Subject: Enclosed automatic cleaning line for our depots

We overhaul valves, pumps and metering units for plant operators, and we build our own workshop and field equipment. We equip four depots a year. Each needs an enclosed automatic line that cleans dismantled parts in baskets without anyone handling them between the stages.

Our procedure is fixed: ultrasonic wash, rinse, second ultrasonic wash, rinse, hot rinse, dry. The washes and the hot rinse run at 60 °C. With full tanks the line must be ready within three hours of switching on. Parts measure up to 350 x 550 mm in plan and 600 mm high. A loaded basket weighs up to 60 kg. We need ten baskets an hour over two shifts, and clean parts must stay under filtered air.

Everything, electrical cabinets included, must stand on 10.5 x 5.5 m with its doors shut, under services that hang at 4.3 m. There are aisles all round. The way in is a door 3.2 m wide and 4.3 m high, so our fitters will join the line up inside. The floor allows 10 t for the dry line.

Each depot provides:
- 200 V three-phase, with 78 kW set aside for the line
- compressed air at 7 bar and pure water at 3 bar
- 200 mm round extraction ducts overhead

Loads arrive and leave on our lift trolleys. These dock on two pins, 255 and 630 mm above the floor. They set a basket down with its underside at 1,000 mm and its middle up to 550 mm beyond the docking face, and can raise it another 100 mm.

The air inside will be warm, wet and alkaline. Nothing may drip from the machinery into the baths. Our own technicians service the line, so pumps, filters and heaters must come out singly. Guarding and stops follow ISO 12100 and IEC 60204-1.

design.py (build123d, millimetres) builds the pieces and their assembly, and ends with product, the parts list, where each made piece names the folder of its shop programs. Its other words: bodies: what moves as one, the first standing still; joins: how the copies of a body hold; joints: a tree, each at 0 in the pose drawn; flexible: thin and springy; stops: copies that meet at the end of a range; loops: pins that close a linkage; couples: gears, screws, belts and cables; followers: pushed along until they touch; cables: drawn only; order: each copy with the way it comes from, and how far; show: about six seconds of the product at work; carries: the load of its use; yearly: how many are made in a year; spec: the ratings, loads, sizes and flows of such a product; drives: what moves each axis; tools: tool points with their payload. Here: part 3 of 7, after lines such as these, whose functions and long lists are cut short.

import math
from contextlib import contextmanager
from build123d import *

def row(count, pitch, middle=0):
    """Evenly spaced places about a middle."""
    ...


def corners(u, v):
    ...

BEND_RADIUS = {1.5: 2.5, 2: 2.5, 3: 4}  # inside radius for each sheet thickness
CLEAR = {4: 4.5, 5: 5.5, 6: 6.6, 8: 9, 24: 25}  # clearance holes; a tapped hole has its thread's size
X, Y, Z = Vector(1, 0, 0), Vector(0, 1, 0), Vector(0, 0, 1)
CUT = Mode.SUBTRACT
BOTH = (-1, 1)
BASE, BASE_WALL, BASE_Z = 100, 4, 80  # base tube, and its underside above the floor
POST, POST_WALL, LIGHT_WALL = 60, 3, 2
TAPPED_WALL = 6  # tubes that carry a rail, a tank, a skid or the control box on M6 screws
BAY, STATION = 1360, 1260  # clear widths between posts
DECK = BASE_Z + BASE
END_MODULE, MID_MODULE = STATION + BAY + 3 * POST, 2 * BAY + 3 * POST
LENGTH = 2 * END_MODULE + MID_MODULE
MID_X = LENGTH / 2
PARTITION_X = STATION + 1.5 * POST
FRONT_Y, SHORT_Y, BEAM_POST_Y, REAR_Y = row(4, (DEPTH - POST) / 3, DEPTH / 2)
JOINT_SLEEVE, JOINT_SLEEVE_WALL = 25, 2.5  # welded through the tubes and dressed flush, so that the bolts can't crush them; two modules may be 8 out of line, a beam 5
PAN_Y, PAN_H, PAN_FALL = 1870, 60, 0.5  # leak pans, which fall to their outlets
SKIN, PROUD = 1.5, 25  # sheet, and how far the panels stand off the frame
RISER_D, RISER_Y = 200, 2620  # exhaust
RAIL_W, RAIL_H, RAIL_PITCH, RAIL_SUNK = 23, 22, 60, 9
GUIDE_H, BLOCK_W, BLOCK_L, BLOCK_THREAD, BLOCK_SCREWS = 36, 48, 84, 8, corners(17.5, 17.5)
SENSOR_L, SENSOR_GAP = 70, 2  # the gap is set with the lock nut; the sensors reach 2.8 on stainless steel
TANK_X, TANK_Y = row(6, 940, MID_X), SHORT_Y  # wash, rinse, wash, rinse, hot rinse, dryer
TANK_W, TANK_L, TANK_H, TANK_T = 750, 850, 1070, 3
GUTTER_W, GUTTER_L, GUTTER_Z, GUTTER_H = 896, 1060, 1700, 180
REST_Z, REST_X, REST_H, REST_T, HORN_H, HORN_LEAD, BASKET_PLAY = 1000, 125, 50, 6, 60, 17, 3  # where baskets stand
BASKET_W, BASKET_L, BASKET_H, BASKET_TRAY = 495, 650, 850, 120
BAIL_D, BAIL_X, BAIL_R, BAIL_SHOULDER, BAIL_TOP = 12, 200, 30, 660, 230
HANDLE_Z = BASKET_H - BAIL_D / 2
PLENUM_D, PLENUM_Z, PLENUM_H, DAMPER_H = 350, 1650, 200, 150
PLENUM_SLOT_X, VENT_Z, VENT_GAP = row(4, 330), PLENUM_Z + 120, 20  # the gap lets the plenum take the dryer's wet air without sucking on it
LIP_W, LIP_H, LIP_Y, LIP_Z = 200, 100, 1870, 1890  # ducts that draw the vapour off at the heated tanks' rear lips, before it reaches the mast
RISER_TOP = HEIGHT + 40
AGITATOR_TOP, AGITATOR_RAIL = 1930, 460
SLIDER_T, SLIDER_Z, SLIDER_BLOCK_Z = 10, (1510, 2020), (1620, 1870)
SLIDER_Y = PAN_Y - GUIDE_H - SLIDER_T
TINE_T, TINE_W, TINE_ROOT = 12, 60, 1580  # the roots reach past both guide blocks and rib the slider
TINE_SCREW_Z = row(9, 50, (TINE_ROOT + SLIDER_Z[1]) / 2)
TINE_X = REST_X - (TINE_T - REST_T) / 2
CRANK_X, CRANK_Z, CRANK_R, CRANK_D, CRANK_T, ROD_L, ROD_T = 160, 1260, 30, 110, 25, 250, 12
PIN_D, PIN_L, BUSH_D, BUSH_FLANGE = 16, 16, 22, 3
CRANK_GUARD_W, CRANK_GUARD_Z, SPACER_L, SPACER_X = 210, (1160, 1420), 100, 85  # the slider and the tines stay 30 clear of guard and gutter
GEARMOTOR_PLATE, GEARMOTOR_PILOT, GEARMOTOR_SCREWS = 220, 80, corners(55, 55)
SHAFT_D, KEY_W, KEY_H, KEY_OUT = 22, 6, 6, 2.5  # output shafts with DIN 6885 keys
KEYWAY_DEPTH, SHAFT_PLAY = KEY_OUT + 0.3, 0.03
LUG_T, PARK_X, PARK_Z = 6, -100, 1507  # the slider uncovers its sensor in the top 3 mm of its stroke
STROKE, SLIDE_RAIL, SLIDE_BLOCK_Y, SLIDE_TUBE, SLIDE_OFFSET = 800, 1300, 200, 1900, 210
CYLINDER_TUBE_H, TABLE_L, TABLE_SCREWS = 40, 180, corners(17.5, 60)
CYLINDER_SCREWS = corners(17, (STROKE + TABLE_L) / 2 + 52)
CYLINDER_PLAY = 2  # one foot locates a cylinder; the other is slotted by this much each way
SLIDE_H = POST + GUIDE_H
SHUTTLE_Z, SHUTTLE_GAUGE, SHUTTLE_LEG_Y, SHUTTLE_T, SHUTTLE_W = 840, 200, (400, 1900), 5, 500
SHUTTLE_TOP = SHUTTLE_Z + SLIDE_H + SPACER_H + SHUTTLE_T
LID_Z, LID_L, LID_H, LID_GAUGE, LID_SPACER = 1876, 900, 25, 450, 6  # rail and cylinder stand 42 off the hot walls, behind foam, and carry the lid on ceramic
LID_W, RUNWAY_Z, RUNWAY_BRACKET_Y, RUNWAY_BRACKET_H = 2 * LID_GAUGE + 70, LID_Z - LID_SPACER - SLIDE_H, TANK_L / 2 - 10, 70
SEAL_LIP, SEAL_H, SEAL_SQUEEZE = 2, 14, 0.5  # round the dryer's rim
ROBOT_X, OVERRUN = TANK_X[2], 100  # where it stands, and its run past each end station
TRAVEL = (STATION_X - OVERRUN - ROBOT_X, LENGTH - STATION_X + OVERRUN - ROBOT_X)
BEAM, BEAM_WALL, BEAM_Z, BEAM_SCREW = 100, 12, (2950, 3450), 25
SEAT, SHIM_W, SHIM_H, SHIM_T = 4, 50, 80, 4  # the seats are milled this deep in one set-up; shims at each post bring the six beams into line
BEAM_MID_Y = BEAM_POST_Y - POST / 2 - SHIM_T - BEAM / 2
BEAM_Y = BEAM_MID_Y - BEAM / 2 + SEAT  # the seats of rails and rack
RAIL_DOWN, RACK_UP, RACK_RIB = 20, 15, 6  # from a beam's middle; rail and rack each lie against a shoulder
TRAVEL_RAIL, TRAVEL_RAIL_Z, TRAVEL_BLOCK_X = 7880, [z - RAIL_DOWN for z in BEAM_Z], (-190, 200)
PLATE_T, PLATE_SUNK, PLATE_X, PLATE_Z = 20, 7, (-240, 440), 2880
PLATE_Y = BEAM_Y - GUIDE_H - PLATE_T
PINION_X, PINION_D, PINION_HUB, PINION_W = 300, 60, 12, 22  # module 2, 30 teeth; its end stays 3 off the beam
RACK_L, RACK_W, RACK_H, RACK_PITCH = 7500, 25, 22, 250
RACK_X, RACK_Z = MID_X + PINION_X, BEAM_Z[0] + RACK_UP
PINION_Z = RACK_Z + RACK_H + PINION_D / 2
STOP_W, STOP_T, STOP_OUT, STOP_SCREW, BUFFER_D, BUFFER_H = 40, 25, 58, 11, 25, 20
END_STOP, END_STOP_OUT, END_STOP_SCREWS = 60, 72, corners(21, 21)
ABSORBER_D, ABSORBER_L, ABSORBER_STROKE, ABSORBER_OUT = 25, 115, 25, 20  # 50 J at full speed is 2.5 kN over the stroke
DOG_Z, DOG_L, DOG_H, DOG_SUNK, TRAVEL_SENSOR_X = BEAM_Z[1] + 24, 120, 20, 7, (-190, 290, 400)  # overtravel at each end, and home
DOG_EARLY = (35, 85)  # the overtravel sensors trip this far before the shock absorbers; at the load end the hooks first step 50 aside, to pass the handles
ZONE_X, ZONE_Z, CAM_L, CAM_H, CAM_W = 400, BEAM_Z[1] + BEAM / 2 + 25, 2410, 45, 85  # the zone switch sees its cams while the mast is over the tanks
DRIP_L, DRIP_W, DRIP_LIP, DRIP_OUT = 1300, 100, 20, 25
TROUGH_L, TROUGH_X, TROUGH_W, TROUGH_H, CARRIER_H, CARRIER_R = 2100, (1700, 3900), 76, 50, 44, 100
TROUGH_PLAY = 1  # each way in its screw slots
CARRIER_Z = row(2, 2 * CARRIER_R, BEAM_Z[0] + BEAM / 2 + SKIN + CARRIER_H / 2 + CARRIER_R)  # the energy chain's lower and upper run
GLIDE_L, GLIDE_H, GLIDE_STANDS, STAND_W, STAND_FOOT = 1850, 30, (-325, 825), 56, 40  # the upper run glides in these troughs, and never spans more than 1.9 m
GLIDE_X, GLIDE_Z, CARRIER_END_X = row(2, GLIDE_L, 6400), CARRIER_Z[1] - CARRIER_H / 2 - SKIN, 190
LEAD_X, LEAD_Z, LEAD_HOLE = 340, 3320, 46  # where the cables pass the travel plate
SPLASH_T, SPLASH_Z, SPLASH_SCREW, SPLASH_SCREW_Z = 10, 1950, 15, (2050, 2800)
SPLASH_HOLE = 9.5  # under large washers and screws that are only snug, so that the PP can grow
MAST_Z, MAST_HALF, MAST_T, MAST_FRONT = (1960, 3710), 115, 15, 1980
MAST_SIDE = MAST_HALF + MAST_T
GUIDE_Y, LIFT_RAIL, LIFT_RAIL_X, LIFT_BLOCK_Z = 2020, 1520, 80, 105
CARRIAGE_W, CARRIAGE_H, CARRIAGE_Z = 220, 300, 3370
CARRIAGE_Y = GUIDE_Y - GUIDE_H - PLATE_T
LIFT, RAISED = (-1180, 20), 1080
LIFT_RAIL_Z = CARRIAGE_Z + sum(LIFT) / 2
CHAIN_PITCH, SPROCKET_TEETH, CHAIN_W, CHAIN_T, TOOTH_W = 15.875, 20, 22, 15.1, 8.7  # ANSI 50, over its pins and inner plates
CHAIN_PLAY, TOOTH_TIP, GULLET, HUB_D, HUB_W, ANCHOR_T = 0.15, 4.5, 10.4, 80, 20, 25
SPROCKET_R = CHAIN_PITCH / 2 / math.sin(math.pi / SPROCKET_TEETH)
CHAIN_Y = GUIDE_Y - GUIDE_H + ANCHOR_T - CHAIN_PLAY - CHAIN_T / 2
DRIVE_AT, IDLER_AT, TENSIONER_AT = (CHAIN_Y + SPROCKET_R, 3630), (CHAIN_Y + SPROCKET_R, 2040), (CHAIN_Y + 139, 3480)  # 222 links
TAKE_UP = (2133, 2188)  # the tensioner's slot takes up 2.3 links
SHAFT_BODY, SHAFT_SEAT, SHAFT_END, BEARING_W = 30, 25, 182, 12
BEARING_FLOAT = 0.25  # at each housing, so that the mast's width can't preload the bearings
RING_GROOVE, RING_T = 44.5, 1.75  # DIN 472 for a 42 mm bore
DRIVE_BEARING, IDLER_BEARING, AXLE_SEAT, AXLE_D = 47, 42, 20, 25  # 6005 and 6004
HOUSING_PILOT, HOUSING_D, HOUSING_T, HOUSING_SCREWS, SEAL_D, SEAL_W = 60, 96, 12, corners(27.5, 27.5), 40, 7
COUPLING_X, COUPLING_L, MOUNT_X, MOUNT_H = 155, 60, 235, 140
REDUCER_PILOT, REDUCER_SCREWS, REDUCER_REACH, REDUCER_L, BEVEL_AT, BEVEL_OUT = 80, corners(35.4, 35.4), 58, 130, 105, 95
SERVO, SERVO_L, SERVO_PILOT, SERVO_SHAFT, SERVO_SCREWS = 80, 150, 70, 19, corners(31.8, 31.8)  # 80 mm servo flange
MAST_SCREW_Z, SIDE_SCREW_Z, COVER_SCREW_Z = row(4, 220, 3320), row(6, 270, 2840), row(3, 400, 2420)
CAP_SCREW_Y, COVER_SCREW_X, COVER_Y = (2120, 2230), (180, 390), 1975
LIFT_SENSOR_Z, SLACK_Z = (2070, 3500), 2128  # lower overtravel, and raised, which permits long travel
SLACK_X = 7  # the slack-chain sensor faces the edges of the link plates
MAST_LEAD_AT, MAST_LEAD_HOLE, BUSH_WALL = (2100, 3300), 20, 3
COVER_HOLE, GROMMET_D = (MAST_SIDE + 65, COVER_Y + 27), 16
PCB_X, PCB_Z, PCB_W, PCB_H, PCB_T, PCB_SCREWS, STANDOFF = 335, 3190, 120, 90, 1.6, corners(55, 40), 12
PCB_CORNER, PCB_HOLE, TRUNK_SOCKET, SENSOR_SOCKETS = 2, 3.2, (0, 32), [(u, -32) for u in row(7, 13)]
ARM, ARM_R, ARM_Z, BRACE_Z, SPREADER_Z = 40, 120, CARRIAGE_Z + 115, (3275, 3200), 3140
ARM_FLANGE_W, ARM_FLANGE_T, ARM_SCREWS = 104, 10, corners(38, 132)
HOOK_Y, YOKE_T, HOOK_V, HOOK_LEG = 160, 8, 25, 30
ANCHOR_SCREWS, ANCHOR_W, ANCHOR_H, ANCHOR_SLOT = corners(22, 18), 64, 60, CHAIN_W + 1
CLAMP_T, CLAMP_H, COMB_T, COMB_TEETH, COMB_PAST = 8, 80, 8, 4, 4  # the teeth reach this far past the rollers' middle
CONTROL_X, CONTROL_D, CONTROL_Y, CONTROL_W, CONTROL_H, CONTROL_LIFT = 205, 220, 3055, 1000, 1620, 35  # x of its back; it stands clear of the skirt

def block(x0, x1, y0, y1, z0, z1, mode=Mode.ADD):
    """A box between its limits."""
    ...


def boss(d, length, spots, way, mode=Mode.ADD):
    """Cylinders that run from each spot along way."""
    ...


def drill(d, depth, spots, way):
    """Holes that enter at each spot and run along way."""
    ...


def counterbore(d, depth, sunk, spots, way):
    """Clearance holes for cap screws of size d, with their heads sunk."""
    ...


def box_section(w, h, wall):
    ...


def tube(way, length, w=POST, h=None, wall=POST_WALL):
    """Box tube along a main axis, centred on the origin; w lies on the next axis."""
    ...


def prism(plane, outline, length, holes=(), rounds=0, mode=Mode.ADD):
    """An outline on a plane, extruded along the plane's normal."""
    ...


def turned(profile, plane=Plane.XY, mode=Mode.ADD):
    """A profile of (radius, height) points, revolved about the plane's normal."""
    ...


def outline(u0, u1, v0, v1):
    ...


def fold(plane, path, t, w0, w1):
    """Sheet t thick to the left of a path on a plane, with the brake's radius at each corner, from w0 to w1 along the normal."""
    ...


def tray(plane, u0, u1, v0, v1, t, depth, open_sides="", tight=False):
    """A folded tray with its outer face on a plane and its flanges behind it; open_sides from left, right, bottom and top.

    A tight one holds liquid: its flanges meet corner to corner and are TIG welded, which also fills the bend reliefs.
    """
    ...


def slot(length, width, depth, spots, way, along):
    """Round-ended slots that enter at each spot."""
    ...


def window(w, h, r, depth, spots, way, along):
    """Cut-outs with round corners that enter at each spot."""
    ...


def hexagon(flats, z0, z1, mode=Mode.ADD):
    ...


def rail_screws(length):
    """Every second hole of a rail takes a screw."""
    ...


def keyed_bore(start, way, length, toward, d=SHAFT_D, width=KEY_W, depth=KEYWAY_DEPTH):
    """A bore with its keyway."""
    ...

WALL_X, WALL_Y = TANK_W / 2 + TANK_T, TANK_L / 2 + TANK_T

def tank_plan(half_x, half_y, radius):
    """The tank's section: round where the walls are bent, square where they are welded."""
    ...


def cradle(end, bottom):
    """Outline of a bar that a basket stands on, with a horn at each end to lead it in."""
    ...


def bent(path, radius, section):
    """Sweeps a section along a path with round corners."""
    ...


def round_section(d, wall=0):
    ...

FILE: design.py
def make_lid_seal():
    """A hollow edge seal; the lid never slides quite off it."""
    radius, low = BEND_RADIUS[TANK_T], LID_Z - SEAL_H
    with BuildPart() as seal:
        extrude(Pos(0, 0, low) * tank_plan(WALL_X + SEAL_LIP, WALL_Y + SEAL_LIP, radius + TANK_T + SEAL_LIP), SEAL_H + SEAL_SQUEEZE)
        extrude(Pos(0, 0, low) * tank_plan(TANK_W / 2 - SEAL_LIP, TANK_L / 2 - SEAL_LIP, radius - SEAL_LIP), 2 * SEAL_H, mode=CUT)
        extrude(Pos(0, 0, low) * (tank_plan(WALL_X, WALL_Y, radius + TANK_T) - tank_plan(TANK_W / 2, TANK_L / 2, radius)), SEAL_H - 4, mode=CUT)
    return seal.part


LIP_RUN, LIP_RISE = BEAM_POST_Y - POST / 2 - LIP_Y, LIP_Z - VENT_Z
LIP_ANGLE = math.degrees(math.atan2(LIP_RISE, LIP_RUN))


def make_lip_duct():
    """It falls toward the plenum; both ends are mitred to stand upright."""
    half = math.hypot(LIP_RUN, LIP_RISE) / 2
    with BuildPart() as duct:
        tube(Y, 2 * half + LIP_H, LIP_H, LIP_W, LIGHT_WALL)
        for s in BOTH:
            split(bisect_by=Plane(Y * s * half, z_dir=(Y * -s).rotate(Axis.X, LIP_ANGLE)), keep=Keep.TOP)
    return duct.part


def make_plenum():
    with BuildPart() as plenum:
        tray(Plane((0, 0, 0), x_dir=X, z_dir=-Z), -BAY / 2, BAY / 2, -PLENUM_D, 0, SKIN, PLENUM_H)
        slot(LIP_W - 20, 30, SKIN, [(x, 0, z) for x in PLENUM_SLOT_X for z in row(2, 50, VENT_Z - PLENUM_Z)], Y, X)
    return plenum.part


def make_plenum_lid():
    with BuildPart() as lid:
        block(-BAY / 2, BAY / 2, 0, PLENUM_D, 0, SKIN)
        drill(RISER_D - 4, SKIN, [(0, RISER_Y - BEAM_POST_Y + POST / 2, 0)], Z)
    return lid.part


def make_damper():
    with BuildPart() as damper:
        extrude(round_section(RISER_D, LIGHT_WALL), DAMPER_H)
        boss(12, RISER_D + 40, [(-RISER_D / 2 - 5, 0, DAMPER_H / 2)], X)
        block(RISER_D / 2 + 25, RISER_D / 2 + 30, -12, 110, DAMPER_H / 2 - 10, DAMPER_H / 2 + 10)
    return damper.part


def make_riser():
    """Ends as an open spigot for the plant's extraction duct."""
    with BuildPart() as riser:
        extrude(round_section(RISER_D, LIGHT_WALL), RISER_TOP - PLENUM_Z - PLENUM_H - SKIN - DAMPER_H)
    return riser.part


# ================================================================ Agitators

AGITATOR_RAIL_Z = AGITATOR_TOP - AGITATOR_RAIL / 2
SLIDER_PIN_Z = CRANK_Z + CRANK_R + ROD_L
SLIDER_BLOCK_HOLES = [(x, SLIDER_Y, z + v) for z in SLIDER_BLOCK_Z for x, v in BLOCK_SCREWS]
GEARMOTOR_HOLES = [(x, y, 0) for x, y in GEARMOTOR_SCREWS]


def make_agitator_post():
    with BuildPart() as post:
        tube(Z, AGITATOR_TOP - DECK, BASE, wall=TAPPED_WALL)
        drill(6, TAPPED_WALL, [(0, -BASE / 2, AGITATOR_RAIL_Z + z - (DECK + AGITATOR_TOP) / 2) for z in rail_screws(AGITATOR_RAIL)], Y)
    return post.part


def make_gearmotor_plate():
    with BuildPart() as plate:
        prism(Plane.XY, corners(GEARMOTOR_PLATE / 2, GEARMOTOR_PLATE / 2), SLIDER_T, rounds=3)
        drill(GEARMOTOR_PILOT + 0.4, SLIDER_T, [(0, 0, 0)], Z)
        drill(CLEAR[8], SLIDER_T, GEARMOTOR_HOLES, Z)
        drill(6, SLIDER_T, [(s * SPACER_X, 0, 0) for s in BOTH], Z)
    return plate.part


def make_crank_guard():
    """Open at the top, where the rod leaves, 105 above the crank."""
    with BuildPart() as guard:
        tray(Plane.XY, -CRANK_GUARD_W / 2, CRANK_GUARD_W / 2, *[z - CRANK_Z for z in CRANK_GUARD_Z], 2, SPACER_L, "top")
        drill(CLEAR[6], 2, [(s * SPACER_X, 0, 0) for s in BOTH], -Z)
    return guard.part


def make_sensor_lug():
    with BuildPart() as lug:
        prism(Plane.XZ.offset(-LUG_T), outline(PARK_X - 25, -BASE / 2, -25, 25), LUG_T, rounds=3)
        drill(12, LUG_T, [(PARK_X, 0, 0)], Y)
    return lug.part


GEARMOTOR_REACH = PAN_Y + 2 * SLIDER_T - SLIDER_Y - 2


def make_gearmotor():
    with BuildPart() as case:
        prism(Plane.XY.offset(-130), corners(75, 75), 130, rounds=14)
        turned([(0, -370), (50, -370), (70, -350), (70, -290), (64, -290), (64, -130), (0, -130)])
        boss(GEARMOTOR_PILOT, 5, [(0, 0, 0)], Z)
        block(-40, 40, 50, 115, -250, -160)
        drill(30.1, 65, [(0, 0, 5)], -Z)
        drill(8, 20, GEARMOTOR_HOLES, -Z)
    return case.part


def make_gearmotor_shaft():
    r, half_key, shoulder = (SHAFT_D - SHAFT_PLAY) / 2, (KEY_W - SHAFT_PLAY) / 2, GEARMOTOR_REACH - CRANK_T + 2
    with BuildPart() as shaft:
        turned([(0, -59.9), (15, -59.9), (15, shoulder), (r, shoulder), (r, GEARMOTOR_REACH), (0, GEARMOTOR_REACH)])
        block(-half_key, half_key, -SHAFT_D / 2 - KEY_OUT, 0, shoulder + 2, GEARMOTOR_REACH - 1)
    return shaft.part


def make_crank():
    r = CRANK_D / 2
    with BuildPart() as crank:
        turned([(0, 0), (r - 1, 0), (r, 1), (r, CRANK_T - 1), (r - 1, CRANK_T), (0, CRANK_T)])
        keyed_bore((0, 0, 0), Z, CRANK_T, -Y)
        drill(12, CRANK_T, [(0, CRANK_R, 0)], Z)
        drill(8, r - SHAFT_D / 2, [(0, -r, CRANK_T / 2)], Y)
    return crank.part


def make_connecting_rod():
    with BuildPart() as rod:
        with BuildSketch():
            SlotCenterToCenter(ROD_L, 40, rotation=90)
        extrude(amount=ROD_T)
        drill(BUSH_D, ROD_T, [(0, y, 0) for y in row(2, ROD_L)], Z)
    return rod.part


def make_rod_bush():
    """Its graphite plugs need no grease. Pressed in 0.06 tight, which closes its bore to a running fit."""
    r, bore, top = BUSH_D / 2 + 0.03, PIN_D / 2 + 0.05, BUSH_FLANGE + ROD_T
    with BuildPart() as bush:
        turned([(bore, 0), (15, 0), (15, BUSH_FLANGE), (r, BUSH_FLANGE), (r, top - 0.5), (r - 0.5, top), (bore, top)])
    return bush.part


def make_shoulder_screw():
    with BuildPart() as screw:
        turned([(0, -18), (6, -18), (6, 0), (PIN_D / 2, 0), (PIN_D / 2, PIN_L), (12, PIN_L), (12, PIN_L + 11), (0, PIN_L + 11)])
        hexagon(8, PIN_L + 5, PIN_L + 11, CUT)
    return screw.part


def make_slider():
    low, high = SLIDER_Z
    side = TINE_X + 30
    with BuildPart() as slider:
        prism(Plane.XZ.offset(-SLIDER_Y - SLIDER_T), [(-side, low), (CRANK_X + 30, low), (CRANK_X + 30, low + 60), (side, low + 160), (side, high), (-side, high)], SLIDER_T, rounds=10)
        drill(CLEAR[6], SLIDER_T, SLIDER_BLOCK_HOLES + [(s * TINE_X, SLIDER_Y, z) for s in BOTH for z in TINE_SCREW_Z], Y)
        drill(12, SLIDER_T, [(CRANK_X, SLIDER_Y, SLIDER_PIN_Z)], Y)
    return slider.part


def make_tine():
    """Reaches from the slider over the gutter, down the rear wall and under the basket."""
    root, crest, seat = SLIDER_Y - TANK_Y, SLIDER_Z[1], BASKET_L / 2 + BASKET_PLAY
    lead, low, horn = seat + HORN_LEAD, REST_Z - REST_H, REST_Z + HORN_H
    neck = GUTTER_L / 2 + 15
    with BuildPart() as tine:
        prism(Plane.YZ.offset(-TINE_T / 2), [(root, crest), (lead, crest), (lead, horn), (seat, REST_Z), (-seat, REST_Z), (-lead, horn), (-lead - 20, horn), (-lead - 20, low), (lead + TINE_W, low),
                                             (lead + TINE_W, crest - REST_H), (neck, crest - REST_H), (neck, TINE_ROOT), (root, TINE_ROOT)], TINE_T, rounds=3)
        drill(6, 20, [(0, root, z) for z in TINE_SCREW_Z], -Y)
    return tine.part


# ================================================================ Air slides: the middle of the stroke is at y = 0

CYLINDER_H = SLIDE_H - CYLINDER_TUBE_H
TABLE_HOLES = [(x, y, CYLINDER_H) for x, y in TABLE_SCREWS]


def make_rail_tube():
    with BuildPart() as support:
        tube(Y, SLIDE_TUBE, wall=TAPPED_WALL)
        drill(6, TAPPED_WALL, [(0, y - SLIDE_OFFSET, POST / 2) for y in rail_screws(SLIDE_RAIL)], -Z)
    return support.part


def make_cylinder_tube():
    with BuildPart() as support:
        tube(Y, SLIDE_TUBE, CYLINDER_TUBE_H, POST, TAPPED_WALL)
        drill(6, TAPPED_WALL, [(x, y - SLIDE_OFFSET, CYLINDER_TUBE_H / 2) for x, y in CYLINDER_SCREWS], -Z)
    return support.part


def make_table_leg():
    with BuildPart() as leg:
        tube(Z, SHUTTLE_Z - DECK)
    return leg.part


def make_rodless_cylinder():
    end = (STROKE + TABLE_L) / 2
    with BuildPart() as cylinder:
        prism(Plane.XZ.offset(-end), [(-24, 0), (24, 0), (24, 24), (18, 30), (22, 40), (-22, 40), (-18, 30), (-24, 24)], 2 * end)
        for s in BOTH:
            block(-26, 26, s * end, s * (end + 40), 0, CYLINDER_H - 6)
            block(-26, 26, s * end, s * (end + 64), 0, 10)
        drill(CLEAR[6], 10, [(x, y, 0) for x, y in CYLINDER_SCREWS if y > 0], Z)
        slot(CLEAR[6] + 2 * CYLINDER_PLAY, CLEAR[6], 10, [(x, y, 0) for x, y in CYLINDER_SCREWS if y < 0], Z, Y)
    return cylinder.part


def make_cylinder_table():
    with BuildPart() as table:
        prism(Plane.XZ.offset(-TABLE_L / 2), [(-28, 31), (-18.45, 31), (-22.07, 40.03), (22.07, 40.03), (18.45, 31), (28, 31), (28, CYLINDER_H), (-28, CYLINDER_H)], TABLE_L)
        drill(6, 12, TABLE_HOLES, -Z)
    return table.part


def slide_screws(gauge, z):
    """Where a plate is screwed to the guide blocks and to the cylinder's table."""
    return [(gauge + x, s * SLIDE_BLOCK_Y + y, z) for s in BOTH for x, y in BLOCK_SCREWS] + [(x - gauge, y, z) for x, y in TABLE_SCREWS]


def make_shuttle_plate():
    with BuildPart() as plate:
        prism(Plane.XY, corners(SHUTTLE_W / 2, BASKET_L / 2 + 40), SHUTTLE_T, rounds=15)
        window(2 * REST_X - 60, BASKET_L - 100, 20, SHUTTLE_T, [(0, 0, 0)], Z, X)
        drill(CLEAR[6], SHUTTLE_T, slide_screws(SHUTTLE_GAUGE, 0), Z)
    return plate.part


def make_shuttle_cradle():
    with BuildPart() as rest:
        prism(Plane.YZ.offset(-REST_T / 2), cradle(BASKET_L / 2 + 40, SHUTTLE_TOP), REST_T)
    return rest.part


def make_dryer_lid():
    with BuildPart() as lid:
        tray(Plane((0, 0, 0), x_dir=X, z_dir=-Z), -LID_W / 2, LID_W / 2, -LID_L / 2, LID_L / 2, 3, LID_H)
        drill(CLEAR[6], 3, slide_screws(LID_GAUGE, 0), Z)
    return lid.part


# ================================================================ Travel axis

MODULE_SPANS = ((0, END_MODULE), (END_MODULE, LENGTH - END_MODULE), (LENGTH - END_MODULE, LENGTH))
BEAM_POST_X = [x for x0, x1 in MODULE_SPANS for x in (x0 + POST / 2, x1 - POST / 2)] + [PARTITION_X, MID_X, LENGTH - PARTITION_X]
TRAVEL_STOP_X = [ROBOT_X + end + edge + s * (ABSORBER_STROKE + ABSORBER_OUT + END_STOP / 2) for s, end, edge in zip(BOTH, TRAVEL, PLATE_X)]
DOG_X = [ROBOT_X + end + x - s * (early - DOG_L / 2) for s, end, x, early in zip(BOTH, TRAVEL, TRAVEL_SENSOR_X, DOG_EARLY)]
RACK_SCREWS = [(x, RACK_Z + 9) for x in row(RACK_L // RACK_PITCH, RACK_PITCH, RACK_X)]
TROUGH_SCREWS = [x + s * (TROUGH_L / 2 - 100) for x in TROUGH_X for s in BOTH]
GLIDE_SCREWS = [(x + u + STAND_FOOT / 2 + 3, y) for x in GLIDE_X for u in GLIDE_STANDS for y in row(2, STAND_W / 2)]
CAM_X = row(2, CAM_L, MID_X + ZONE_X)
CAM_HOLES, DRIP_X, DRIP_HOLES = row(3, CAM_L / 2 - 100), row(2, DRIP_L), row(2, DRIP_L - 400)


def beam_seats(upper):
    """From and to, upward from the beam's middle."""
    shoulder = -RAIL_DOWN - RAIL_W / 2
    return [(shoulder, BEAM / 2)] if upper else [(shoulder, RACK_UP - RACK_RIB), (RACK_UP, BEAM / 2)]


def make_beam(module, upper):
    x0, x1 = MODULE_SPANS[module]
    middle, z = (x0 + x1) / 2, BEAM_Z[upper]
    front = {6: [(MID_X + x, TRAVEL_RAIL_Z[upper]) for x in rail_screws(TRAVEL_RAIL)]}
    if upper:
        front[6] += [(x + s * DOG_L / 4, DOG_Z) for x in DOG_X for s in BOTH]
        front[8] = [(x + u, z + v) for x in TRAVEL_STOP_X for u, v in END_STOP_SCREWS]
        top = [(x + u, 0) for x in CAM_X for u in CAM_HOLES]
    else:
        front[6] += RACK_SCREWS
        top = [(x, 0) for x in TROUGH_SCREWS] + GLIDE_SCREWS
    with BuildPart() as beam:
        tube(X, x1 - x0, BEAM, wall=BEAM_WALL)
        for low, high in beam_seats(upper):
            block(x0 - middle, x1 - middle, -BEAM / 2, SEAT - BEAM / 2, low, high, CUT)
        for d, spots in front.items():
            if here := [(x - middle, -BEAM / 2, v - z) for x, v in spots if x0 < x < x1]:
                drill(d, BEAM_WALL, here, Y)
        drill(10, BEAM_WALL, [(x - middle, BEAM / 2, s * BEAM_SCREW) for x in BEAM_POST_X for s in BOTH if x0 < x < x1], -Y)
        drill(5, BEAM_WALL, [(x - middle, y, BEAM / 2) for x, y in top if x0 < x < x1], -Z)
        if not upper:
            drill(6, BEAM_WALL, [(x + u, 0, -BEAM / 2) for x in DRIP_X for u in DRIP_HOLES], Z)
    return beam.part


def make_beam_shim():
    with BuildPart() as shim:
        block(-SHIM_W / 2, SHIM_W / 2, -SHIM_T, 0, -SHIM_H / 2, SHIM_H / 2)
        drill(JOINT_SLEEVE - 2 * JOINT_SLEEVE_WALL, SHIM_T, [(0, 0, s * BEAM_SCREW) for s in BOTH], -Y)
    return shim.part


def make_rack():
    """Drawn up to its pitch line."""
    with BuildPart() as rack:
        block(RACK_X - RACK_L / 2, RACK_X + RACK_L / 2, -RACK_W, 0, RACK_Z, RACK_Z + RACK_H)
        counterbore(6, RACK_W, 7, [(x, -RACK_W, z) for x, z in RACK_SCREWS], Y)
    return rack.part


def make_pinion():
    """Drawn to its pitch circle."""
    r = PINION_D / 2 - 0.1
    with BuildPart() as pinion:
        turned([(0, 0), (24, 0), (24, PINION_HUB), (r, PINION_HUB), (r, PINION_HUB + PINION_W), (0, PINION_HUB + PINION_W)])
        keyed_bore((0, 0, 0), Z, PINION_HUB + PINION_W, X)
        drill(6, 12, [(24, 0, PINION_HUB / 2 + 0.5)], -X)
    return pinion.part


def make_stop_block():
    """Seated on z = 0; the buffer stands toward +x."""
    with BuildPart() as stop:
        block(-STOP_T / 2, STOP_T / 2, -STOP_W / 2, STOP_W / 2, 0, STOP_OUT)
        drill(CLEAR[6], STOP_OUT, [(0, s * STOP_SCREW, 0) for s in BOTH], Z)
        drill(6, STOP_T, [(STOP_T / 2, 0, GUIDE_H + PLATE_T / 2)], -X)
    return stop.part


def make_buffer():
    with BuildPart() as buffer:
        turned([(0, -14), (3, -14), (3, 0), (BUFFER_D / 2, 0), (BUFFER_D / 2, BUFFER_H - 6), (BUFFER_D / 2 - 4, BUFFER_H), (0, BUFFER_H)])
    return buffer.part


def make_end_stop():
    """Seated on z = 0; its shock absorber points to +x."""
    with BuildPart() as stop:
        block(-END_STOP / 2, END_STOP / 2, -END_STOP / 2, END_STOP / 2, 0, END_STOP_OUT)
        drill(CLEAR[8], END_STOP_OUT, on(Plane.XY, END_STOP_SCREWS), Z)
        drill(ABSORBER_D, END_STOP, [(END_STOP / 2, 0, GUIDE_H + PLATE_T / 2)], -X)
    return stop.part


def make_shock_absorber():
    """Its body ends at z = 0, with the rod and its button above."""
    r = ABSORBER_D / 2
    with BuildPart() as absorber:
        turned([(0, -ABSORBER_L), (r - 1, -ABSORBER_L), (r, 1 - ABSORBER_L), (r, 0), (4, 0), (4, ABSORBER_STROKE - 6), (8, ABSORBER_STROKE - 6), (8, ABSORBER_STROKE), (0, ABSORBER_STROKE)])
    return absorber.part


def make_zone_cam():
    """It lies on the upper beam, with its face as far out as the dogs'."""
    face = BEAM_Y - DOG_H - BEAM_MID_Y
    with BuildPart() as cam:
        fold(Plane.YZ, [(face, CAM_H), (face, 0), (face + CAM_W, 0)], 3, -CAM_L / 2, CAM_L / 2)
        drill(CLEAR[5], 3, [(x, 0, 0) for x in CAM_HOLES], Z)
    return cam.part


def make_drip_tray():
    """On spacers under the lower beam, it catches the grease and the wear of rack and rail."""
    with BuildPart() as pan:
        fold(Plane.YZ, [(-DRIP_W / 2, DRIP_LIP), (-DRIP_W / 2, 0), (DRIP_W / 2, 0), (DRIP_W / 2, DRIP_LIP)], SKIN, -DRIP_L / 2, DRIP_L / 2)
        drill(CLEAR[6], SKIN, [(x, DRIP_OUT, 0) for x in DRIP_HOLES], Z)
    return pan.part


def make_dog():
    with BuildPart() as dog:
        block(-DOG_L / 2, DOG_L / 2, -DOG_H, 0, -DOG_H / 2, DOG_H / 2)
        counterbore(6, DOG_H, DOG_SUNK, [(s * DOG_L / 4, -DOG_H, 0) for s in BOTH], Y)
    return dog.part


def make_trough():
    with BuildPart() as trough:
        fold(Plane.YZ, [(-TROUGH_W / 2, TROUGH_H), (-TROUGH_W / 2, 0), (TROUGH_W / 2, 0), (TROUGH_W / 2, TROUGH_H)], SKIN, -TROUGH_L / 2, TROUGH_L / 2)
        slot(CLEAR[5] + 2 * TROUGH_PLAY, CLEAR[5], SKIN, [(s * (TROUGH_L / 2 - 100), 0, 0) for s in BOTH], Z, X)
    return trough.part


def make_glide_trough():
    with BuildPart() as trough:
        fold(Plane.YZ, [(-TROUGH_W / 2, GLIDE_H), (-TROUGH_W / 2, 0), (TROUGH_W / 2, 0), (TROUGH_W / 2, GLIDE_H)], SKIN, -GLIDE_L / 2, GLIDE_L / 2)
    return trough.part

def make_glide_stand():
    top = GLIDE_Z - BEAM_Z[0] - BEAM / 2
    with BuildPart() as stand:
        fold(Plane.XZ, [(STAND_FOOT, top), (0, top), (0, 0), (STAND_FOOT, 0)], 3, -STAND_W / 2, STAND_W / 2)
        drill(CLEAR[5], 3, [(STAND_FOOT / 2 + 3, y, 0) for y in row(2, STAND_W / 2)], Z)
    return stand.part


SPLASH_SCREWS = [(s * (BAY / 2 + POST / 2 - SPLASH_SCREW), -SPLASH_T, z) for s in BOTH for z in SPLASH_SCREW_Z]


def make_splash_wall():
    half = BAY / 2 + POST / 2 - 2
    with BuildPart() as wall:
        prism(Plane.XZ, outline(-half, half, SPLASH_Z, BEAM_Z[0] - BEAM / 2 - 2), SPLASH_T, rounds=5)
        drill(SPLASH_HOLE, SPLASH_T, SPLASH_SCREWS, Y)
    return wall.part


# ================================================================ Servos and reducers: the shaft points along +z from the flange

REDUCER_HOLES = [(x, y, 0) for x, y in REDUCER_SCREWS]
STRAIGHT_INPUT = Plane((0, 0, -REDUCER_L))  # the motor's flange
ANGLE_INPUT = Plane((0, BEVEL_OUT, -BEVEL_AT), x_dir=X, z_dir=-Y)


def on(plane, points):
    return [plane.from_local_coords((x, y, 0)) for x, y in points]


def make_servo(length):
    with BuildPart() as motor:
        prism(Plane.XY.offset(-8), corners(SERVO / 2, SERVO / 2), 8, rounds=4)
        with BuildSketch(Plane.XY.offset(-8)) as frame:
            Rectangle(SERVO, SERVO)
            chamfer(frame.vertices(), 25)
        extrude(amount=33 - length)
        boss(58, 25, [(0, 0, 25 - length)], -Z)
        boss(SERVO_PILOT, 3, [(0, 0, 0)], Z)
        for z in (-35, 12 - length):
            block(20, SERVO / 2 + 16, -12, 12, z - 10, z + 10)
        drill(SERVO_SHAFT + 0.1, 70, [(0, 0, 3)], -Z)
        drill(44.1, 45.1, [(0, 0, -14.95)], -Z)
        drill(CLEAR[6], 8, on(Plane.XY, SERVO_SCREWS), -Z)
    return motor.part


def make_servo_rotor():
    r = SERVO_SHAFT / 2
    with BuildPart() as rotor:
        turned([(0, -66), (r, -66), (r, -60), (22, -60), (22, -15), (r, -15), (r, 35), (0, 35)])
    return rotor.part


def reducer_front(length):
    prism(Plane.XY.offset(-14), corners(45, 45), 14, rounds=5)
    boss(REDUCER_PILOT, 10, [(0, 0, 0)], Z)
    boss(84, length, [(0, 0, 0)], -Z)
    drill(6, 14, REDUCER_HOLES, -Z)


def reducer_bores(plane, output_depth, input_depth):
    """Room for the output shaft and the input hub, and the motor's seat."""
    drill(35.1, output_depth + 10, [(0, 0, 10)], -Z)
    drill(50.1, 20.1, [(0, 0, -14.95)], -Z)
    drill(SERVO_PILOT, 4, [plane.origin], plane.z_dir)
    drill(35.1, input_depth, [plane.origin], plane.z_dir)
    drill(44.1, 10.1, [plane.origin + plane.z_dir * 39.95], plane.z_dir)
    drill(6, 16, on(plane, SERVO_SCREWS), plane.z_dir)


def make_travel_reducer():
    with BuildPart() as case:
        reducer_front(REDUCER_L)
        prism(STRAIGHT_INPUT, corners(45, 45), 38, rounds=5)
        reducer_bores(STRAIGHT_INPUT, REDUCER_L - 76, 77)
    return case.part


def make_lift_reducer():
    with BuildPart() as case:
        reducer_front(BEVEL_AT - 45)
        prism(ANGLE_INPUT, corners(45, 45), BEVEL_OUT + 45, rounds=5)
        reducer_bores(ANGLE_INPUT, BEVEL_AT + 20, BEVEL_OUT - 5)
    return case.part


def make_reducer_output(depth):
    with BuildPart() as shaft:
        turned([(0, -depth), (17.5, -depth), (17.5, -35), (25, -35), (25, -15), (17.5, -15), (17.5, 19), (SHAFT_D / 2, 19), (SHAFT_D / 2, REDUCER_REACH), (0, REDUCER_REACH)])
        block(0, SHAFT_D / 2 + KEY_OUT, -KEY_W / 2, KEY_W / 2, 21, REDUCER_REACH - 2)
    return shaft.part


def make_reducer_input():
    """A slit clamp hub that grips the motor's shaft."""
    r = SERVO_SHAFT / 2
    with BuildPart() as hub:
        turned([(r, 6), (17.5, 6), (17.5, 40), (22, 40), (22, 50), (17.5, 50), (17.5, 76.5), (0, 76.5), (0, 36), (r, 36)])
        block(0, 18, -0.75, 0.75, 6, 30, CUT)
    return hub.part


# ================================================================ Mast: x is measured from the robot's middle

TRAVEL_BLOCK_HOLES = [(x + u, PLATE_Y, z + v) for x in TRAVEL_BLOCK_X for z in TRAVEL_RAIL_Z for u, v in BLOCK_SCREWS]
MAST_HOLES = [(s * (MAST_HALF + MAST_T / 2), PLATE_Y, z) for s in BOTH for z in MAST_SCREW_Z]
MOUNT_HOLES = [(MOUNT_X + MAST_T / 2, PLATE_Y, z) for z in row(2, MOUNT_H - 50, DRIVE_AT[1])]
PCB_HOLES = [(PCB_X + u, PLATE_Y, PCB_Z + v) for u, v in PCB_SCREWS]
LEAD_BRACKET_Z = CARRIER_Z[1] + CARRIER_H / 2
LEAD_BRACKET_HOLES = [(CARRIER_END_X + s * 20, PLATE_Y, LEAD_BRACKET_Z + 30) for s in BOTH]
PLATE_SENSORS = [(x, PLATE_Y, DOG_Z) for x in TRAVEL_SENSOR_X] + [(ZONE_X, PLATE_Y, ZONE_Z)]
LIFT_STOP_Z = [CARRIAGE_Z + end + s * (CARRIAGE_H / 2 + BUFFER_H + STOP_T / 2) for s, end in zip(BOTH, LIFT)]


def make_travel_plate():
    with BuildPart() as plate:
        prism(Plane.XZ.offset(-PLATE_Y - PLATE_T), outline(*PLATE_X, PLATE_Z, MAST_Z[1]), PLATE_T, rounds=4)
        drill(REDUCER_PILOT + 0.04, PLATE_T, [(PINION_X, PLATE_Y, PINION_Z)], Y)
        drill(LEAD_HOLE, PLATE_T, [(LEAD_X, PLATE_Y, LEAD_Z)], Y)
        counterbore(6, PLATE_T, PLATE_SUNK, TRAVEL_BLOCK_HOLES, Y)
        drill(CLEAR[6], PLATE_T, [(PINION_X + u, PLATE_Y, PINION_Z + v) for u, v in REDUCER_SCREWS], Y)
        drill(CLEAR[8], PLATE_T, MAST_HOLES + MOUNT_HOLES, Y)
        drill(12, PLATE_T, PLATE_SENSORS, Y)
        drill(6, PLATE_T, LEAD_BRACKET_HOLES, Y)
        drill(3, 10, PCB_HOLES, Y)
        for z, way in ((PLATE_Z, Z), (MAST_Z[1], -Z)):
            drill(5, 14, [(x, PLATE_Y + PLATE_T / 2, z) for x in COVER_SCREW_X], way)
    return plate.part


def make_guide_plate():
    with BuildPart() as plate:
        prism(Plane.XZ.offset(-GUIDE_Y - MAST_T), outline(-MAST_HALF, MAST_HALF, *MAST_Z), MAST_T)
        window(90, 130, 10, MAST_T, [(0, GUIDE_Y, z) for _, z in (DRIVE_AT, IDLER_AT)], Y, X)
        drill(6, MAST_T, [(s * LIFT_RAIL_X, GUIDE_Y, LIFT_RAIL_Z + z) for s in BOTH for z in rail_screws(LIFT_RAIL)], Y)
        drill(6, MAST_T, [(s * LIFT_RAIL_X + k * STOP_SCREW, GUIDE_Y, z) for s in BOTH for k in BOTH for z in LIFT_STOP_Z], Y)
        drill(12, MAST_T, [(SLACK_X, GUIDE_Y, SLACK_Z)], Y)
        for s in BOTH:
            drill(6, 20, [(s * MAST_HALF, GUIDE_Y + MAST_T / 2, z) for z in SIDE_SCREW_Z], X * -s)
    return plate.part


def make_mast_side(partition):
    """Between x = 0 and its thickness. The partition, on the motors' side, also carries the lift's limit sensors."""
    with BuildPart() as side:
        prism(Plane.YZ, outline(MAST_FRONT, PLATE_Y, *MAST_Z), MAST_T)
        drill(HOUSING_PILOT, MAST_T, [(0, *DRIVE_AT)], X)
        drill(6, MAST_T, [(0, DRIVE_AT[0] + u, DRIVE_AT[1] + v) for u, v in HOUSING_SCREWS], X)
        drill(CLEAR[6], MAST_T, [(0, GUIDE_Y + MAST_T / 2, z) for z in SIDE_SCREW_Z], X)
        drill(CLEAR[8], MAST_T, [(0, *IDLER_AT)], X)
        drill(MAST_LEAD_HOLE, MAST_T, [(0, *MAST_LEAD_AT)], X)
        slot(TAKE_UP[1] - TAKE_UP[0] + CLEAR[8], CLEAR[8], MAST_T, [(0, sum(TAKE_UP) / 2, TENSIONER_AT[1])], X, Y)
        drill(8, 22, [(MAST_T / 2, PLATE_Y, z) for z in MAST_SCREW_Z], -Y)
        drill(5, 14, [(MAST_T / 2, PLATE_Y, z) for z in COVER_SCREW_Z], -Y)
        drill(5, 14, [(MAST_T / 2, y, MAST_Z[1]) for y in CAP_SCREW_Y], -Z)
        if partition:
            drill(12, MAST_T, [(0, CHAIN_Y, z) for z in LIFT_SENSOR_Z], X)
    return side.part


def make_reducer_mount():
    with BuildPart() as mount:
        prism(Plane.YZ.offset(MOUNT_X), outline(MAST_FRONT + 10, PLATE_Y, *row(2, MOUNT_H, DRIVE_AT[1])), MAST_T, rounds=3)
        drill(REDUCER_PILOT + 0.04, MAST_T, [(MOUNT_X, *DRIVE_AT)], X)
        drill(CLEAR[6], MAST_T, [(MOUNT_X, DRIVE_AT[0] + u, DRIVE_AT[1] + v) for u, v in REDUCER_SCREWS], X)
        drill(8, 22, MOUNT_HOLES, -Y)
    return mount.part


SEAT_X = MAST_HALF + 1  # the drive shaft's shoulders
SPROCKET_KEY, SPROCKET_KEY_OUT = (8, 7, 32), 3  # DIN 6885 for a 30 mm shaft
KEY_SEATS = ((11, *SPROCKET_KEY, SPROCKET_KEY_OUT, SHAFT_BODY), (COUPLING_X + 13, KEY_W, KEY_H, 22, KEY_OUT, SHAFT_D))  # middle, width, height, length, what stands out, shaft


def make_drive_shaft():
    body, seat, end = SHAFT_BODY / 2 - 0.01, SHAFT_SEAT / 2 + 0.005, SHAFT_D / 2 - 0.01
    left = -SEAT_X - BEARING_W - 2
    with BuildPart() as shaft:
        turned([(0, left), (seat - 1, left), (seat, left + 1), (seat, -SEAT_X), (body, -SEAT_X), (body, SEAT_X), (seat, SEAT_X), (seat, COUPLING_X - 4), (end, COUPLING_X),
                (end, SHAFT_END - 1), (end - 1, SHAFT_END), (0, SHAFT_END)])
        for z, width, height, length, out, d in KEY_SEATS:
            slot(length, width, height - out, [(d / 2, 0, z)], -X, Z)
    return shaft.part


def make_key(width, height, length):
    with BuildPart() as key:
        with BuildSketch(Plane((0, 0, 0), x_dir=Z, z_dir=X)):
            SlotOverall(length - 0.2, width - 0.02)
        extrude(amount=height)
    return key.part


def make_bearing_housing():
    pilot, top, seat = HOUSING_PILOT / 2 - 0.02, MAST_T + HOUSING_T, DRIVE_BEARING / 2 + 0.005
    floor = SEAT_X - MAST_HALF + BEARING_W + BEARING_FLOAT
    with BuildPart() as housing:
        turned([(seat + 0.5, 0), (pilot - 0.5, 0), (pilot, 0.5), (pilot, MAST_T), (HOUSING_D / 2, MAST_T), (HOUSING_D / 2, top - 1), (HOUSING_D / 2 - 1, top), (14, top), (14, top - 4),
                (SEAL_D / 2, top - 4), (SEAL_D / 2, floor), (seat, floor), (seat, 0.5)])
        drill(CLEAR[6], HOUSING_T, [(x, y, MAST_T) for x, y in HOUSING_SCREWS], Z)
    return housing.part


def make_ring(bore, outside, width):
    with BuildPart() as ring:
        turned(outline(bore / 2, outside / 2, 0, width))
    return ring.part


def make_retaining_ring():
    """Pliers close its gap by the two eyes."""
    with BuildPart() as ring:
        turned(outline(19, RING_GROOVE / 2, 0, RING_T))
        block(0, RING_GROOVE, -6, 6, 0, RING_T, CUT)
        drill(2, RING_T, [(18.6, s * 8.5, 0) for s in BOTH], Z)
    return ring.part


def make_lip_seal():
    with BuildPart() as seal:
        turned([(SHAFT_SEAT / 2 - 0.3, 2), (15, 0), (15, 5), (18, 5), (18, 0), (SEAL_D / 2, 0), (SEAL_D / 2, SEAL_W), (14, SEAL_W)])
    return seal.part


def sprocket_wheel():
    """Teeth on a hub that clears the chain's side plates."""
    with BuildSketch(Plane.XY.offset(-TOOTH_W / 2)) as teeth:
        Circle(SPROCKET_R + TOOTH_TIP)
        with PolarLocations(SPROCKET_R + 2, SPROCKET_TEETH):
            SlotOverall(GULLET + 4, GULLET, mode=CUT)
    extrude(teeth.sketch, TOOTH_W)
    boss(HUB_D, HUB_W, [(0, 0, -HUB_W / 2)], Z)


def make_drive_sprocket():
    with BuildPart() as sprocket:
        sprocket_wheel()
        boss(56, 32, [(0, 0, 0)], Z)
        keyed_bore((0, 0, -HUB_W / 2), Z, HUB_W / 2 + 32, X, SHAFT_BODY, SPROCKET_KEY[0], SPROCKET_KEY_OUT + 0.3)
        drill(6, 12, [(28, 0, 20)], -X)
    return sprocket.part


def make_idler_sprocket():
    with BuildPart() as sprocket:
        sprocket_wheel()
        drill(IDLER_BEARING - 0.03, BEARING_W / 2 + HUB_W / 2, [(0, 0, -BEARING_W / 2)], Z)
        drill(RING_GROOVE, RING_T + 0.1, [(0, 0, BEARING_W / 2)], Z)
        drill(IDLER_BEARING - 4, HUB_W, [(0, 0, -HUB_W / 2)], Z)
    return sprocket.part


def make_idler_axle():
    seat = AXLE_SEAT / 2
    with BuildPart() as axle:
        turned([(0, -MAST_HALF), (AXLE_D / 2 - 0.5, -MAST_HALF), (AXLE_D / 2, 0.5 - MAST_HALF), (AXLE_D / 2, -BEARING_W / 2), (seat, -BEARING_W / 2), (seat, MAST_HALF - 1), (seat - 1, MAST_HALF), (0, MAST_HALF)])
        for s in BOTH:
            drill(8, 22, [(0, 0, s * MAST_HALF)], Z * -s)
    return axle.part


def make_axle_sleeve():
    with BuildPart() as sleeve:
        extrude(round_section(AXLE_D, LIGHT_WALL), MAST_HALF - BEARING_W / 2)
    return sleeve.part


def chain_loop(radius):
    with BuildSketch() as loop:
        Polygon(IDLER_AT, TENSIONER_AT, DRIVE_AT, align=None)
        offset(amount=radius)
    return loop.sketch


def make_chain():
    """The chain's envelope, with the way for the teeth between its side plates."""
    with BuildPart() as chain:
        extrude(Plane.YZ * chain_loop(SPROCKET_R + CHAIN_T / 2), CHAIN_W / 2, both=True)
        extrude(Plane.YZ * chain_loop(SPROCKET_R - CHAIN_T / 2), CHAIN_W / 2, both=True, mode=CUT)
        extrude(Plane.YZ * chain_loop(SPROCKET_R + TOOTH_TIP + 0.02), TOOTH_W / 2 + 0.4, both=True, mode=CUT)
    return chain.part


COUPLING_SCREWS = [(27.5, 0, z) for z in (13, COUPLING_L - 12)]


def make_coupling():
    with BuildPart() as coupling:
        turned([(0, 0), (27.5, 0), (27.5, 23), (26, 23), (26, COUPLING_L - 23), (27.5, COUPLING_L - 23), (27.5, COUPLING_L), (0, COUPLING_L)])
        keyed_bore((0, 0, 0), Z, COUPLING_L, X)
        drill(6, 15, COUPLING_SCREWS, -X)
    return coupling.part


def make_set_screw(d, length):
    with BuildPart() as screw:
        boss(d, length, [(0, 0, 0)], -Z)
        hexagon(d / 2, -d / 2, 0, CUT)
    return screw.part


def make_mast_cover():
    """The mast's back below the travel plate, and its drip floor."""
    with BuildPart() as cover:
        fold(Plane.YZ, [(MAST_FRONT, MAST_Z[0] - 4.5), (PLATE_Y + SKIN, MAST_Z[0] - 4.5), (PLATE_Y + SKIN, PLATE_Z - 3)], SKIN, -MAST_SIDE, MAST_SIDE)
        drill(CLEAR[5], SKIN, [(s * (MAST_HALF + MAST_T / 2), PLATE_Y, z) for s in BOTH for z in COVER_SCREW_Z], Y)
    return cover.part


CAP_SCREWS = [(s * (MAST_HALF + MAST_T / 2), y, MAST_Z[1]) for s in BOTH for y in CAP_SCREW_Y]


def make_mast_cap():
    with BuildPart() as cap:
        prism(Plane.XY.offset(MAST_Z[1]), outline(-MAST_SIDE, MAST_SIDE, MAST_FRONT, PLATE_Y), SKIN, rounds=3)
        drill(CLEAR[5], SKIN, CAP_SCREWS, Z)
    return cap.part


def make_motor_cover():
    """Closes the purged compartment against the partition and the travel plate."""
    with BuildPart() as cover:
        tray(Plane.XZ.offset(-COVER_Y), MAST_SIDE + 0.5, PLATE_X[1], PLATE_Z - SKIN, MAST_Z[1] + SKIN, SKIN, PLATE_Y - COVER_Y, "left")
        for z in (PLATE_Z - SKIN, MAST_Z[1]):
            block(COVER_SCREW_X[0] - 20, COVER_SCREW_X[1] + 20, PLATE_Y, PLATE_Y + PLATE_T, z, z + SKIN)
            drill(CLEAR[5], SKIN, [(x, PLATE_Y + PLATE_T / 2, z) for x in COVER_SCREW_X], Z)
        drill(GROMMET_D, SKIN, [(*COVER_HOLE, PLATE_Z)], -Z)
    return cover.part


def make_grommet():
    r = GROMMET_D / 2
    with BuildPart() as grommet:
        turned([(r - 3, -SKIN - 2), (r + 2, -SKIN - 2), (r + 2, -SKIN), (r, -SKIN), (r, 0), (r + 1, 0), (r - 0.5, 2), (r - 3, 2)])
    return grommet.part


def make_lead_bracket():
    """The moving end of the energy chain hangs under it, behind the travel plate."""
    back, x, z = PLATE_Y + PLATE_T, CARRIER_END_X, LEAD_BRACKET_Z
    with BuildPart() as bracket:
        fold(Plane.YZ, [(back, z + 50), (back, z), (BEAM_MID_Y + TROUGH_W / 2 + 4, z)], 3, x - 40, x + 40)
        drill(CLEAR[6], PLATE_T + 3, LEAD_BRACKET_HOLES, Y)
        slot(20, 5, 3, [(x, BEAM_MID_Y + s * 28, z) for s in BOTH], Z, X)
    return bracket.part


def make_terminal_board():
    with BuildPart() as board:
        prism(Plane.XY, corners(PCB_W / 2, PCB_H / 2), PCB_T, rounds=PCB_CORNER)
        drill(PCB_HOLE, PCB_T, on(Plane.XY, PCB_SCREWS), Z)
    return board.part


def make_standoff(d, flats, length):
    with BuildPart() as standoff:
        hexagon(flats, 0, length)
        boss(d, d + 3, [(0, 0, 0)], -Z)
        drill(d, 2 * d + 2, [(0, 0, length)], -Z)
    return standoff.part


# ================================================================ Carriage, arm and hooks

LIFT_BLOCK_HOLES = [(s * LIFT_RAIL_X + u, CARRIAGE_Y, CARRIAGE_Z + k * LIFT_BLOCK_Z + v) for s in BOTH for k in BOTH for u, v in BLOCK_SCREWS]
ARM_HOLES = [(u, CARRIAGE_Y, CARRIAGE_Z + v) for u, v in ARM_SCREWS]
ANCHOR_HOLES = [(u, CARRIAGE_Y + PLATE_T, CARRIAGE_Z + v) for u, v in ANCHOR_SCREWS]
CLAMP_Y = CARRIAGE_Y + PLATE_T + ANCHOR_T
ANCHOR_DEPTH, COMB_H = CHAIN_T + 2 * CHAIN_PLAY, COMB_TEETH * CHAIN_PITCH
ARM_Y = CARRIAGE_Y - ARM_FLANGE_T
ARM_PATH = [(0, ARM_Y, ARM_Z), (0, TANK_Y, ARM_Z), (0, TANK_Y, SPREADER_Z + ARM / 2)]
BRACE_RUN, BRACE_RISE = ARM_Y - TANK_Y - ARM / 2, BRACE_Z[0] - BRACE_Z[1]
BRACE_ANGLE = math.degrees(math.atan2(BRACE_RISE, BRACE_RUN))
HANDLE_SENSOR_DOWN = 22  # from its face to the underside of its lug
HANDLE_SENSOR = Vector(BAIL_X, TANK_Y - HOOK_Y + YOKE_T / 2 - BASE / 2 - PARK_X, REST_Z + RAISED + HANDLE_Z - BAIL_D / 2 - SENSOR_GAP)  # looks up at a handle from beside the V, clear of both flanks


def make_carriage_plate():
    with BuildPart() as plate:
        prism(Plane.XZ.offset(-CARRIAGE_Y - PLATE_T), outline(-CARRIAGE_W / 2, CARRIAGE_W / 2, *row(2, CARRIAGE_H, CARRIAGE_Z)), PLATE_T, rounds=5)
        counterbore(6, PLATE_T, PLATE_SUNK, LIFT_BLOCK_HOLES + [Vector(spot) - Y * PLATE_T for spot in ANCHOR_HOLES], Y)
        drill(8, PLATE_T, ARM_HOLES, Y)
    return plate.part


def make_chain_anchor():
    """Its channel keeps the chain on the comb's teeth."""
    back = CARRIAGE_Y + PLATE_T
    with BuildPart() as anchor:
        block(-ANCHOR_W / 2, ANCHOR_W / 2, back, back + ANCHOR_T, *row(2, ANCHOR_H, CARRIAGE_Z))
        block(-ANCHOR_SLOT / 2, ANCHOR_SLOT / 2, back + ANCHOR_T - ANCHOR_DEPTH, back + ANCHOR_T, *row(2, ANCHOR_H, CARRIAGE_Z), CUT)
        drill(CLEAR[6], ANCHOR_T, ANCHOR_HOLES, Y)
    return anchor.part


def make_chain_clamp():
    with BuildPart() as clamp:
        prism(Plane.XZ.offset(-CLAMP_Y - CLAMP_T), outline(-ANCHOR_W / 2, ANCHOR_W / 2, *row(2, CLAMP_H, CARRIAGE_Z)), CLAMP_T, [outline(-COMB_T / 2, COMB_T / 2, *row(2, COMB_H, CARRIAGE_Z))], 3)
        drill(6, ANCHOR_T + CLAMP_T, ANCHOR_HOLES, Y)
    return clamp.part


def make_chain_comb():
    """The chain's rollers lie in its round gullets, as on a sprocket, and carry the lift's load; its back is welded into the clamp."""
    with BuildPart() as comb:
        block(-COMB_T / 2, COMB_T / 2, CHAIN_Y - COMB_PAST, CLAMP_Y + CLAMP_T, *row(2, COMB_H, CARRIAGE_Z))
        slot(GULLET + 2 * COMB_PAST, GULLET, COMB_T, [(-COMB_T / 2, CHAIN_Y - COMB_PAST, z) for z in row(COMB_TEETH + 1, CHAIN_PITCH, CARRIAGE_Z)], X, Y)
    return comb.part


def make_arm_flange():
    with BuildPart() as flange:
        prism(Plane.XZ.offset(-CARRIAGE_Y), outline(-ARM_FLANGE_W / 2, ARM_FLANGE_W / 2, *row(2, CARRIAGE_H, CARRIAGE_Z)), ARM_FLANGE_T, rounds=5)
        drill(CLEAR[8], ARM_FLANGE_T, ARM_HOLES, -Y)
    return flange.part


def make_arm():
    with BuildPart() as arm:
        bent(ARM_PATH, ARM_R, box_section(ARM, ARM, POST_WALL))
    return arm.part


def make_arm_brace():
    """Both ends are mitred to stand upright."""
    half = math.hypot(BRACE_RUN, BRACE_RISE) / 2
    with BuildPart() as brace:
        tube(Y, 2 * half + ARM, ARM)
        for s in BOTH:
            split(bisect_by=Plane(Y * s * half, z_dir=(Y * -s).rotate(Axis.X, -BRACE_ANGLE)), keep=Keep.TOP)
    return brace.part


def make_spreader():
    with BuildPart() as spreader:
        tube(Y, 2 * HOOK_Y - YOKE_T, ARM)
    return spreader.part


def make_hook_yoke():
    """Two V hooks that open toward +x."""
    apex = REST_Z + RAISED + HANDLE_Z - BAIL_D / math.sqrt(2)
    under, top = SPREADER_Z - 30, SPREADER_Z + 30
    hooks = [p for x in row(2, 2 * BAIL_X) for p in ((x - HOOK_V - HOOK_LEG, under), (x - HOOK_V - HOOK_LEG, apex), (x - HOOK_V, apex - HOOK_V), (x + 5, apex - HOOK_V), (x + HOOK_V + 8, apex + 5),
                                                     (x + HOOK_V + 8, apex + HOOK_V), (x + HOOK_V, apex + HOOK_V), (x, apex), (x - HOOK_V, apex + HOOK_V), (x - HOOK_V, under))]
    with BuildPart() as yoke:
        prism(Plane.XZ.offset(-YOKE_T / 2), [*hooks[1:-1], (BAIL_X - HOOK_V, top), (-BAIL_X - HOOK_V - HOOK_LEG, top)], YOKE_T, rounds=2)
    return yoke.part


# ================================================================ Control box: built facing -y, with its back at y = 0

CONTROL_Z = CONTROL_H / 2
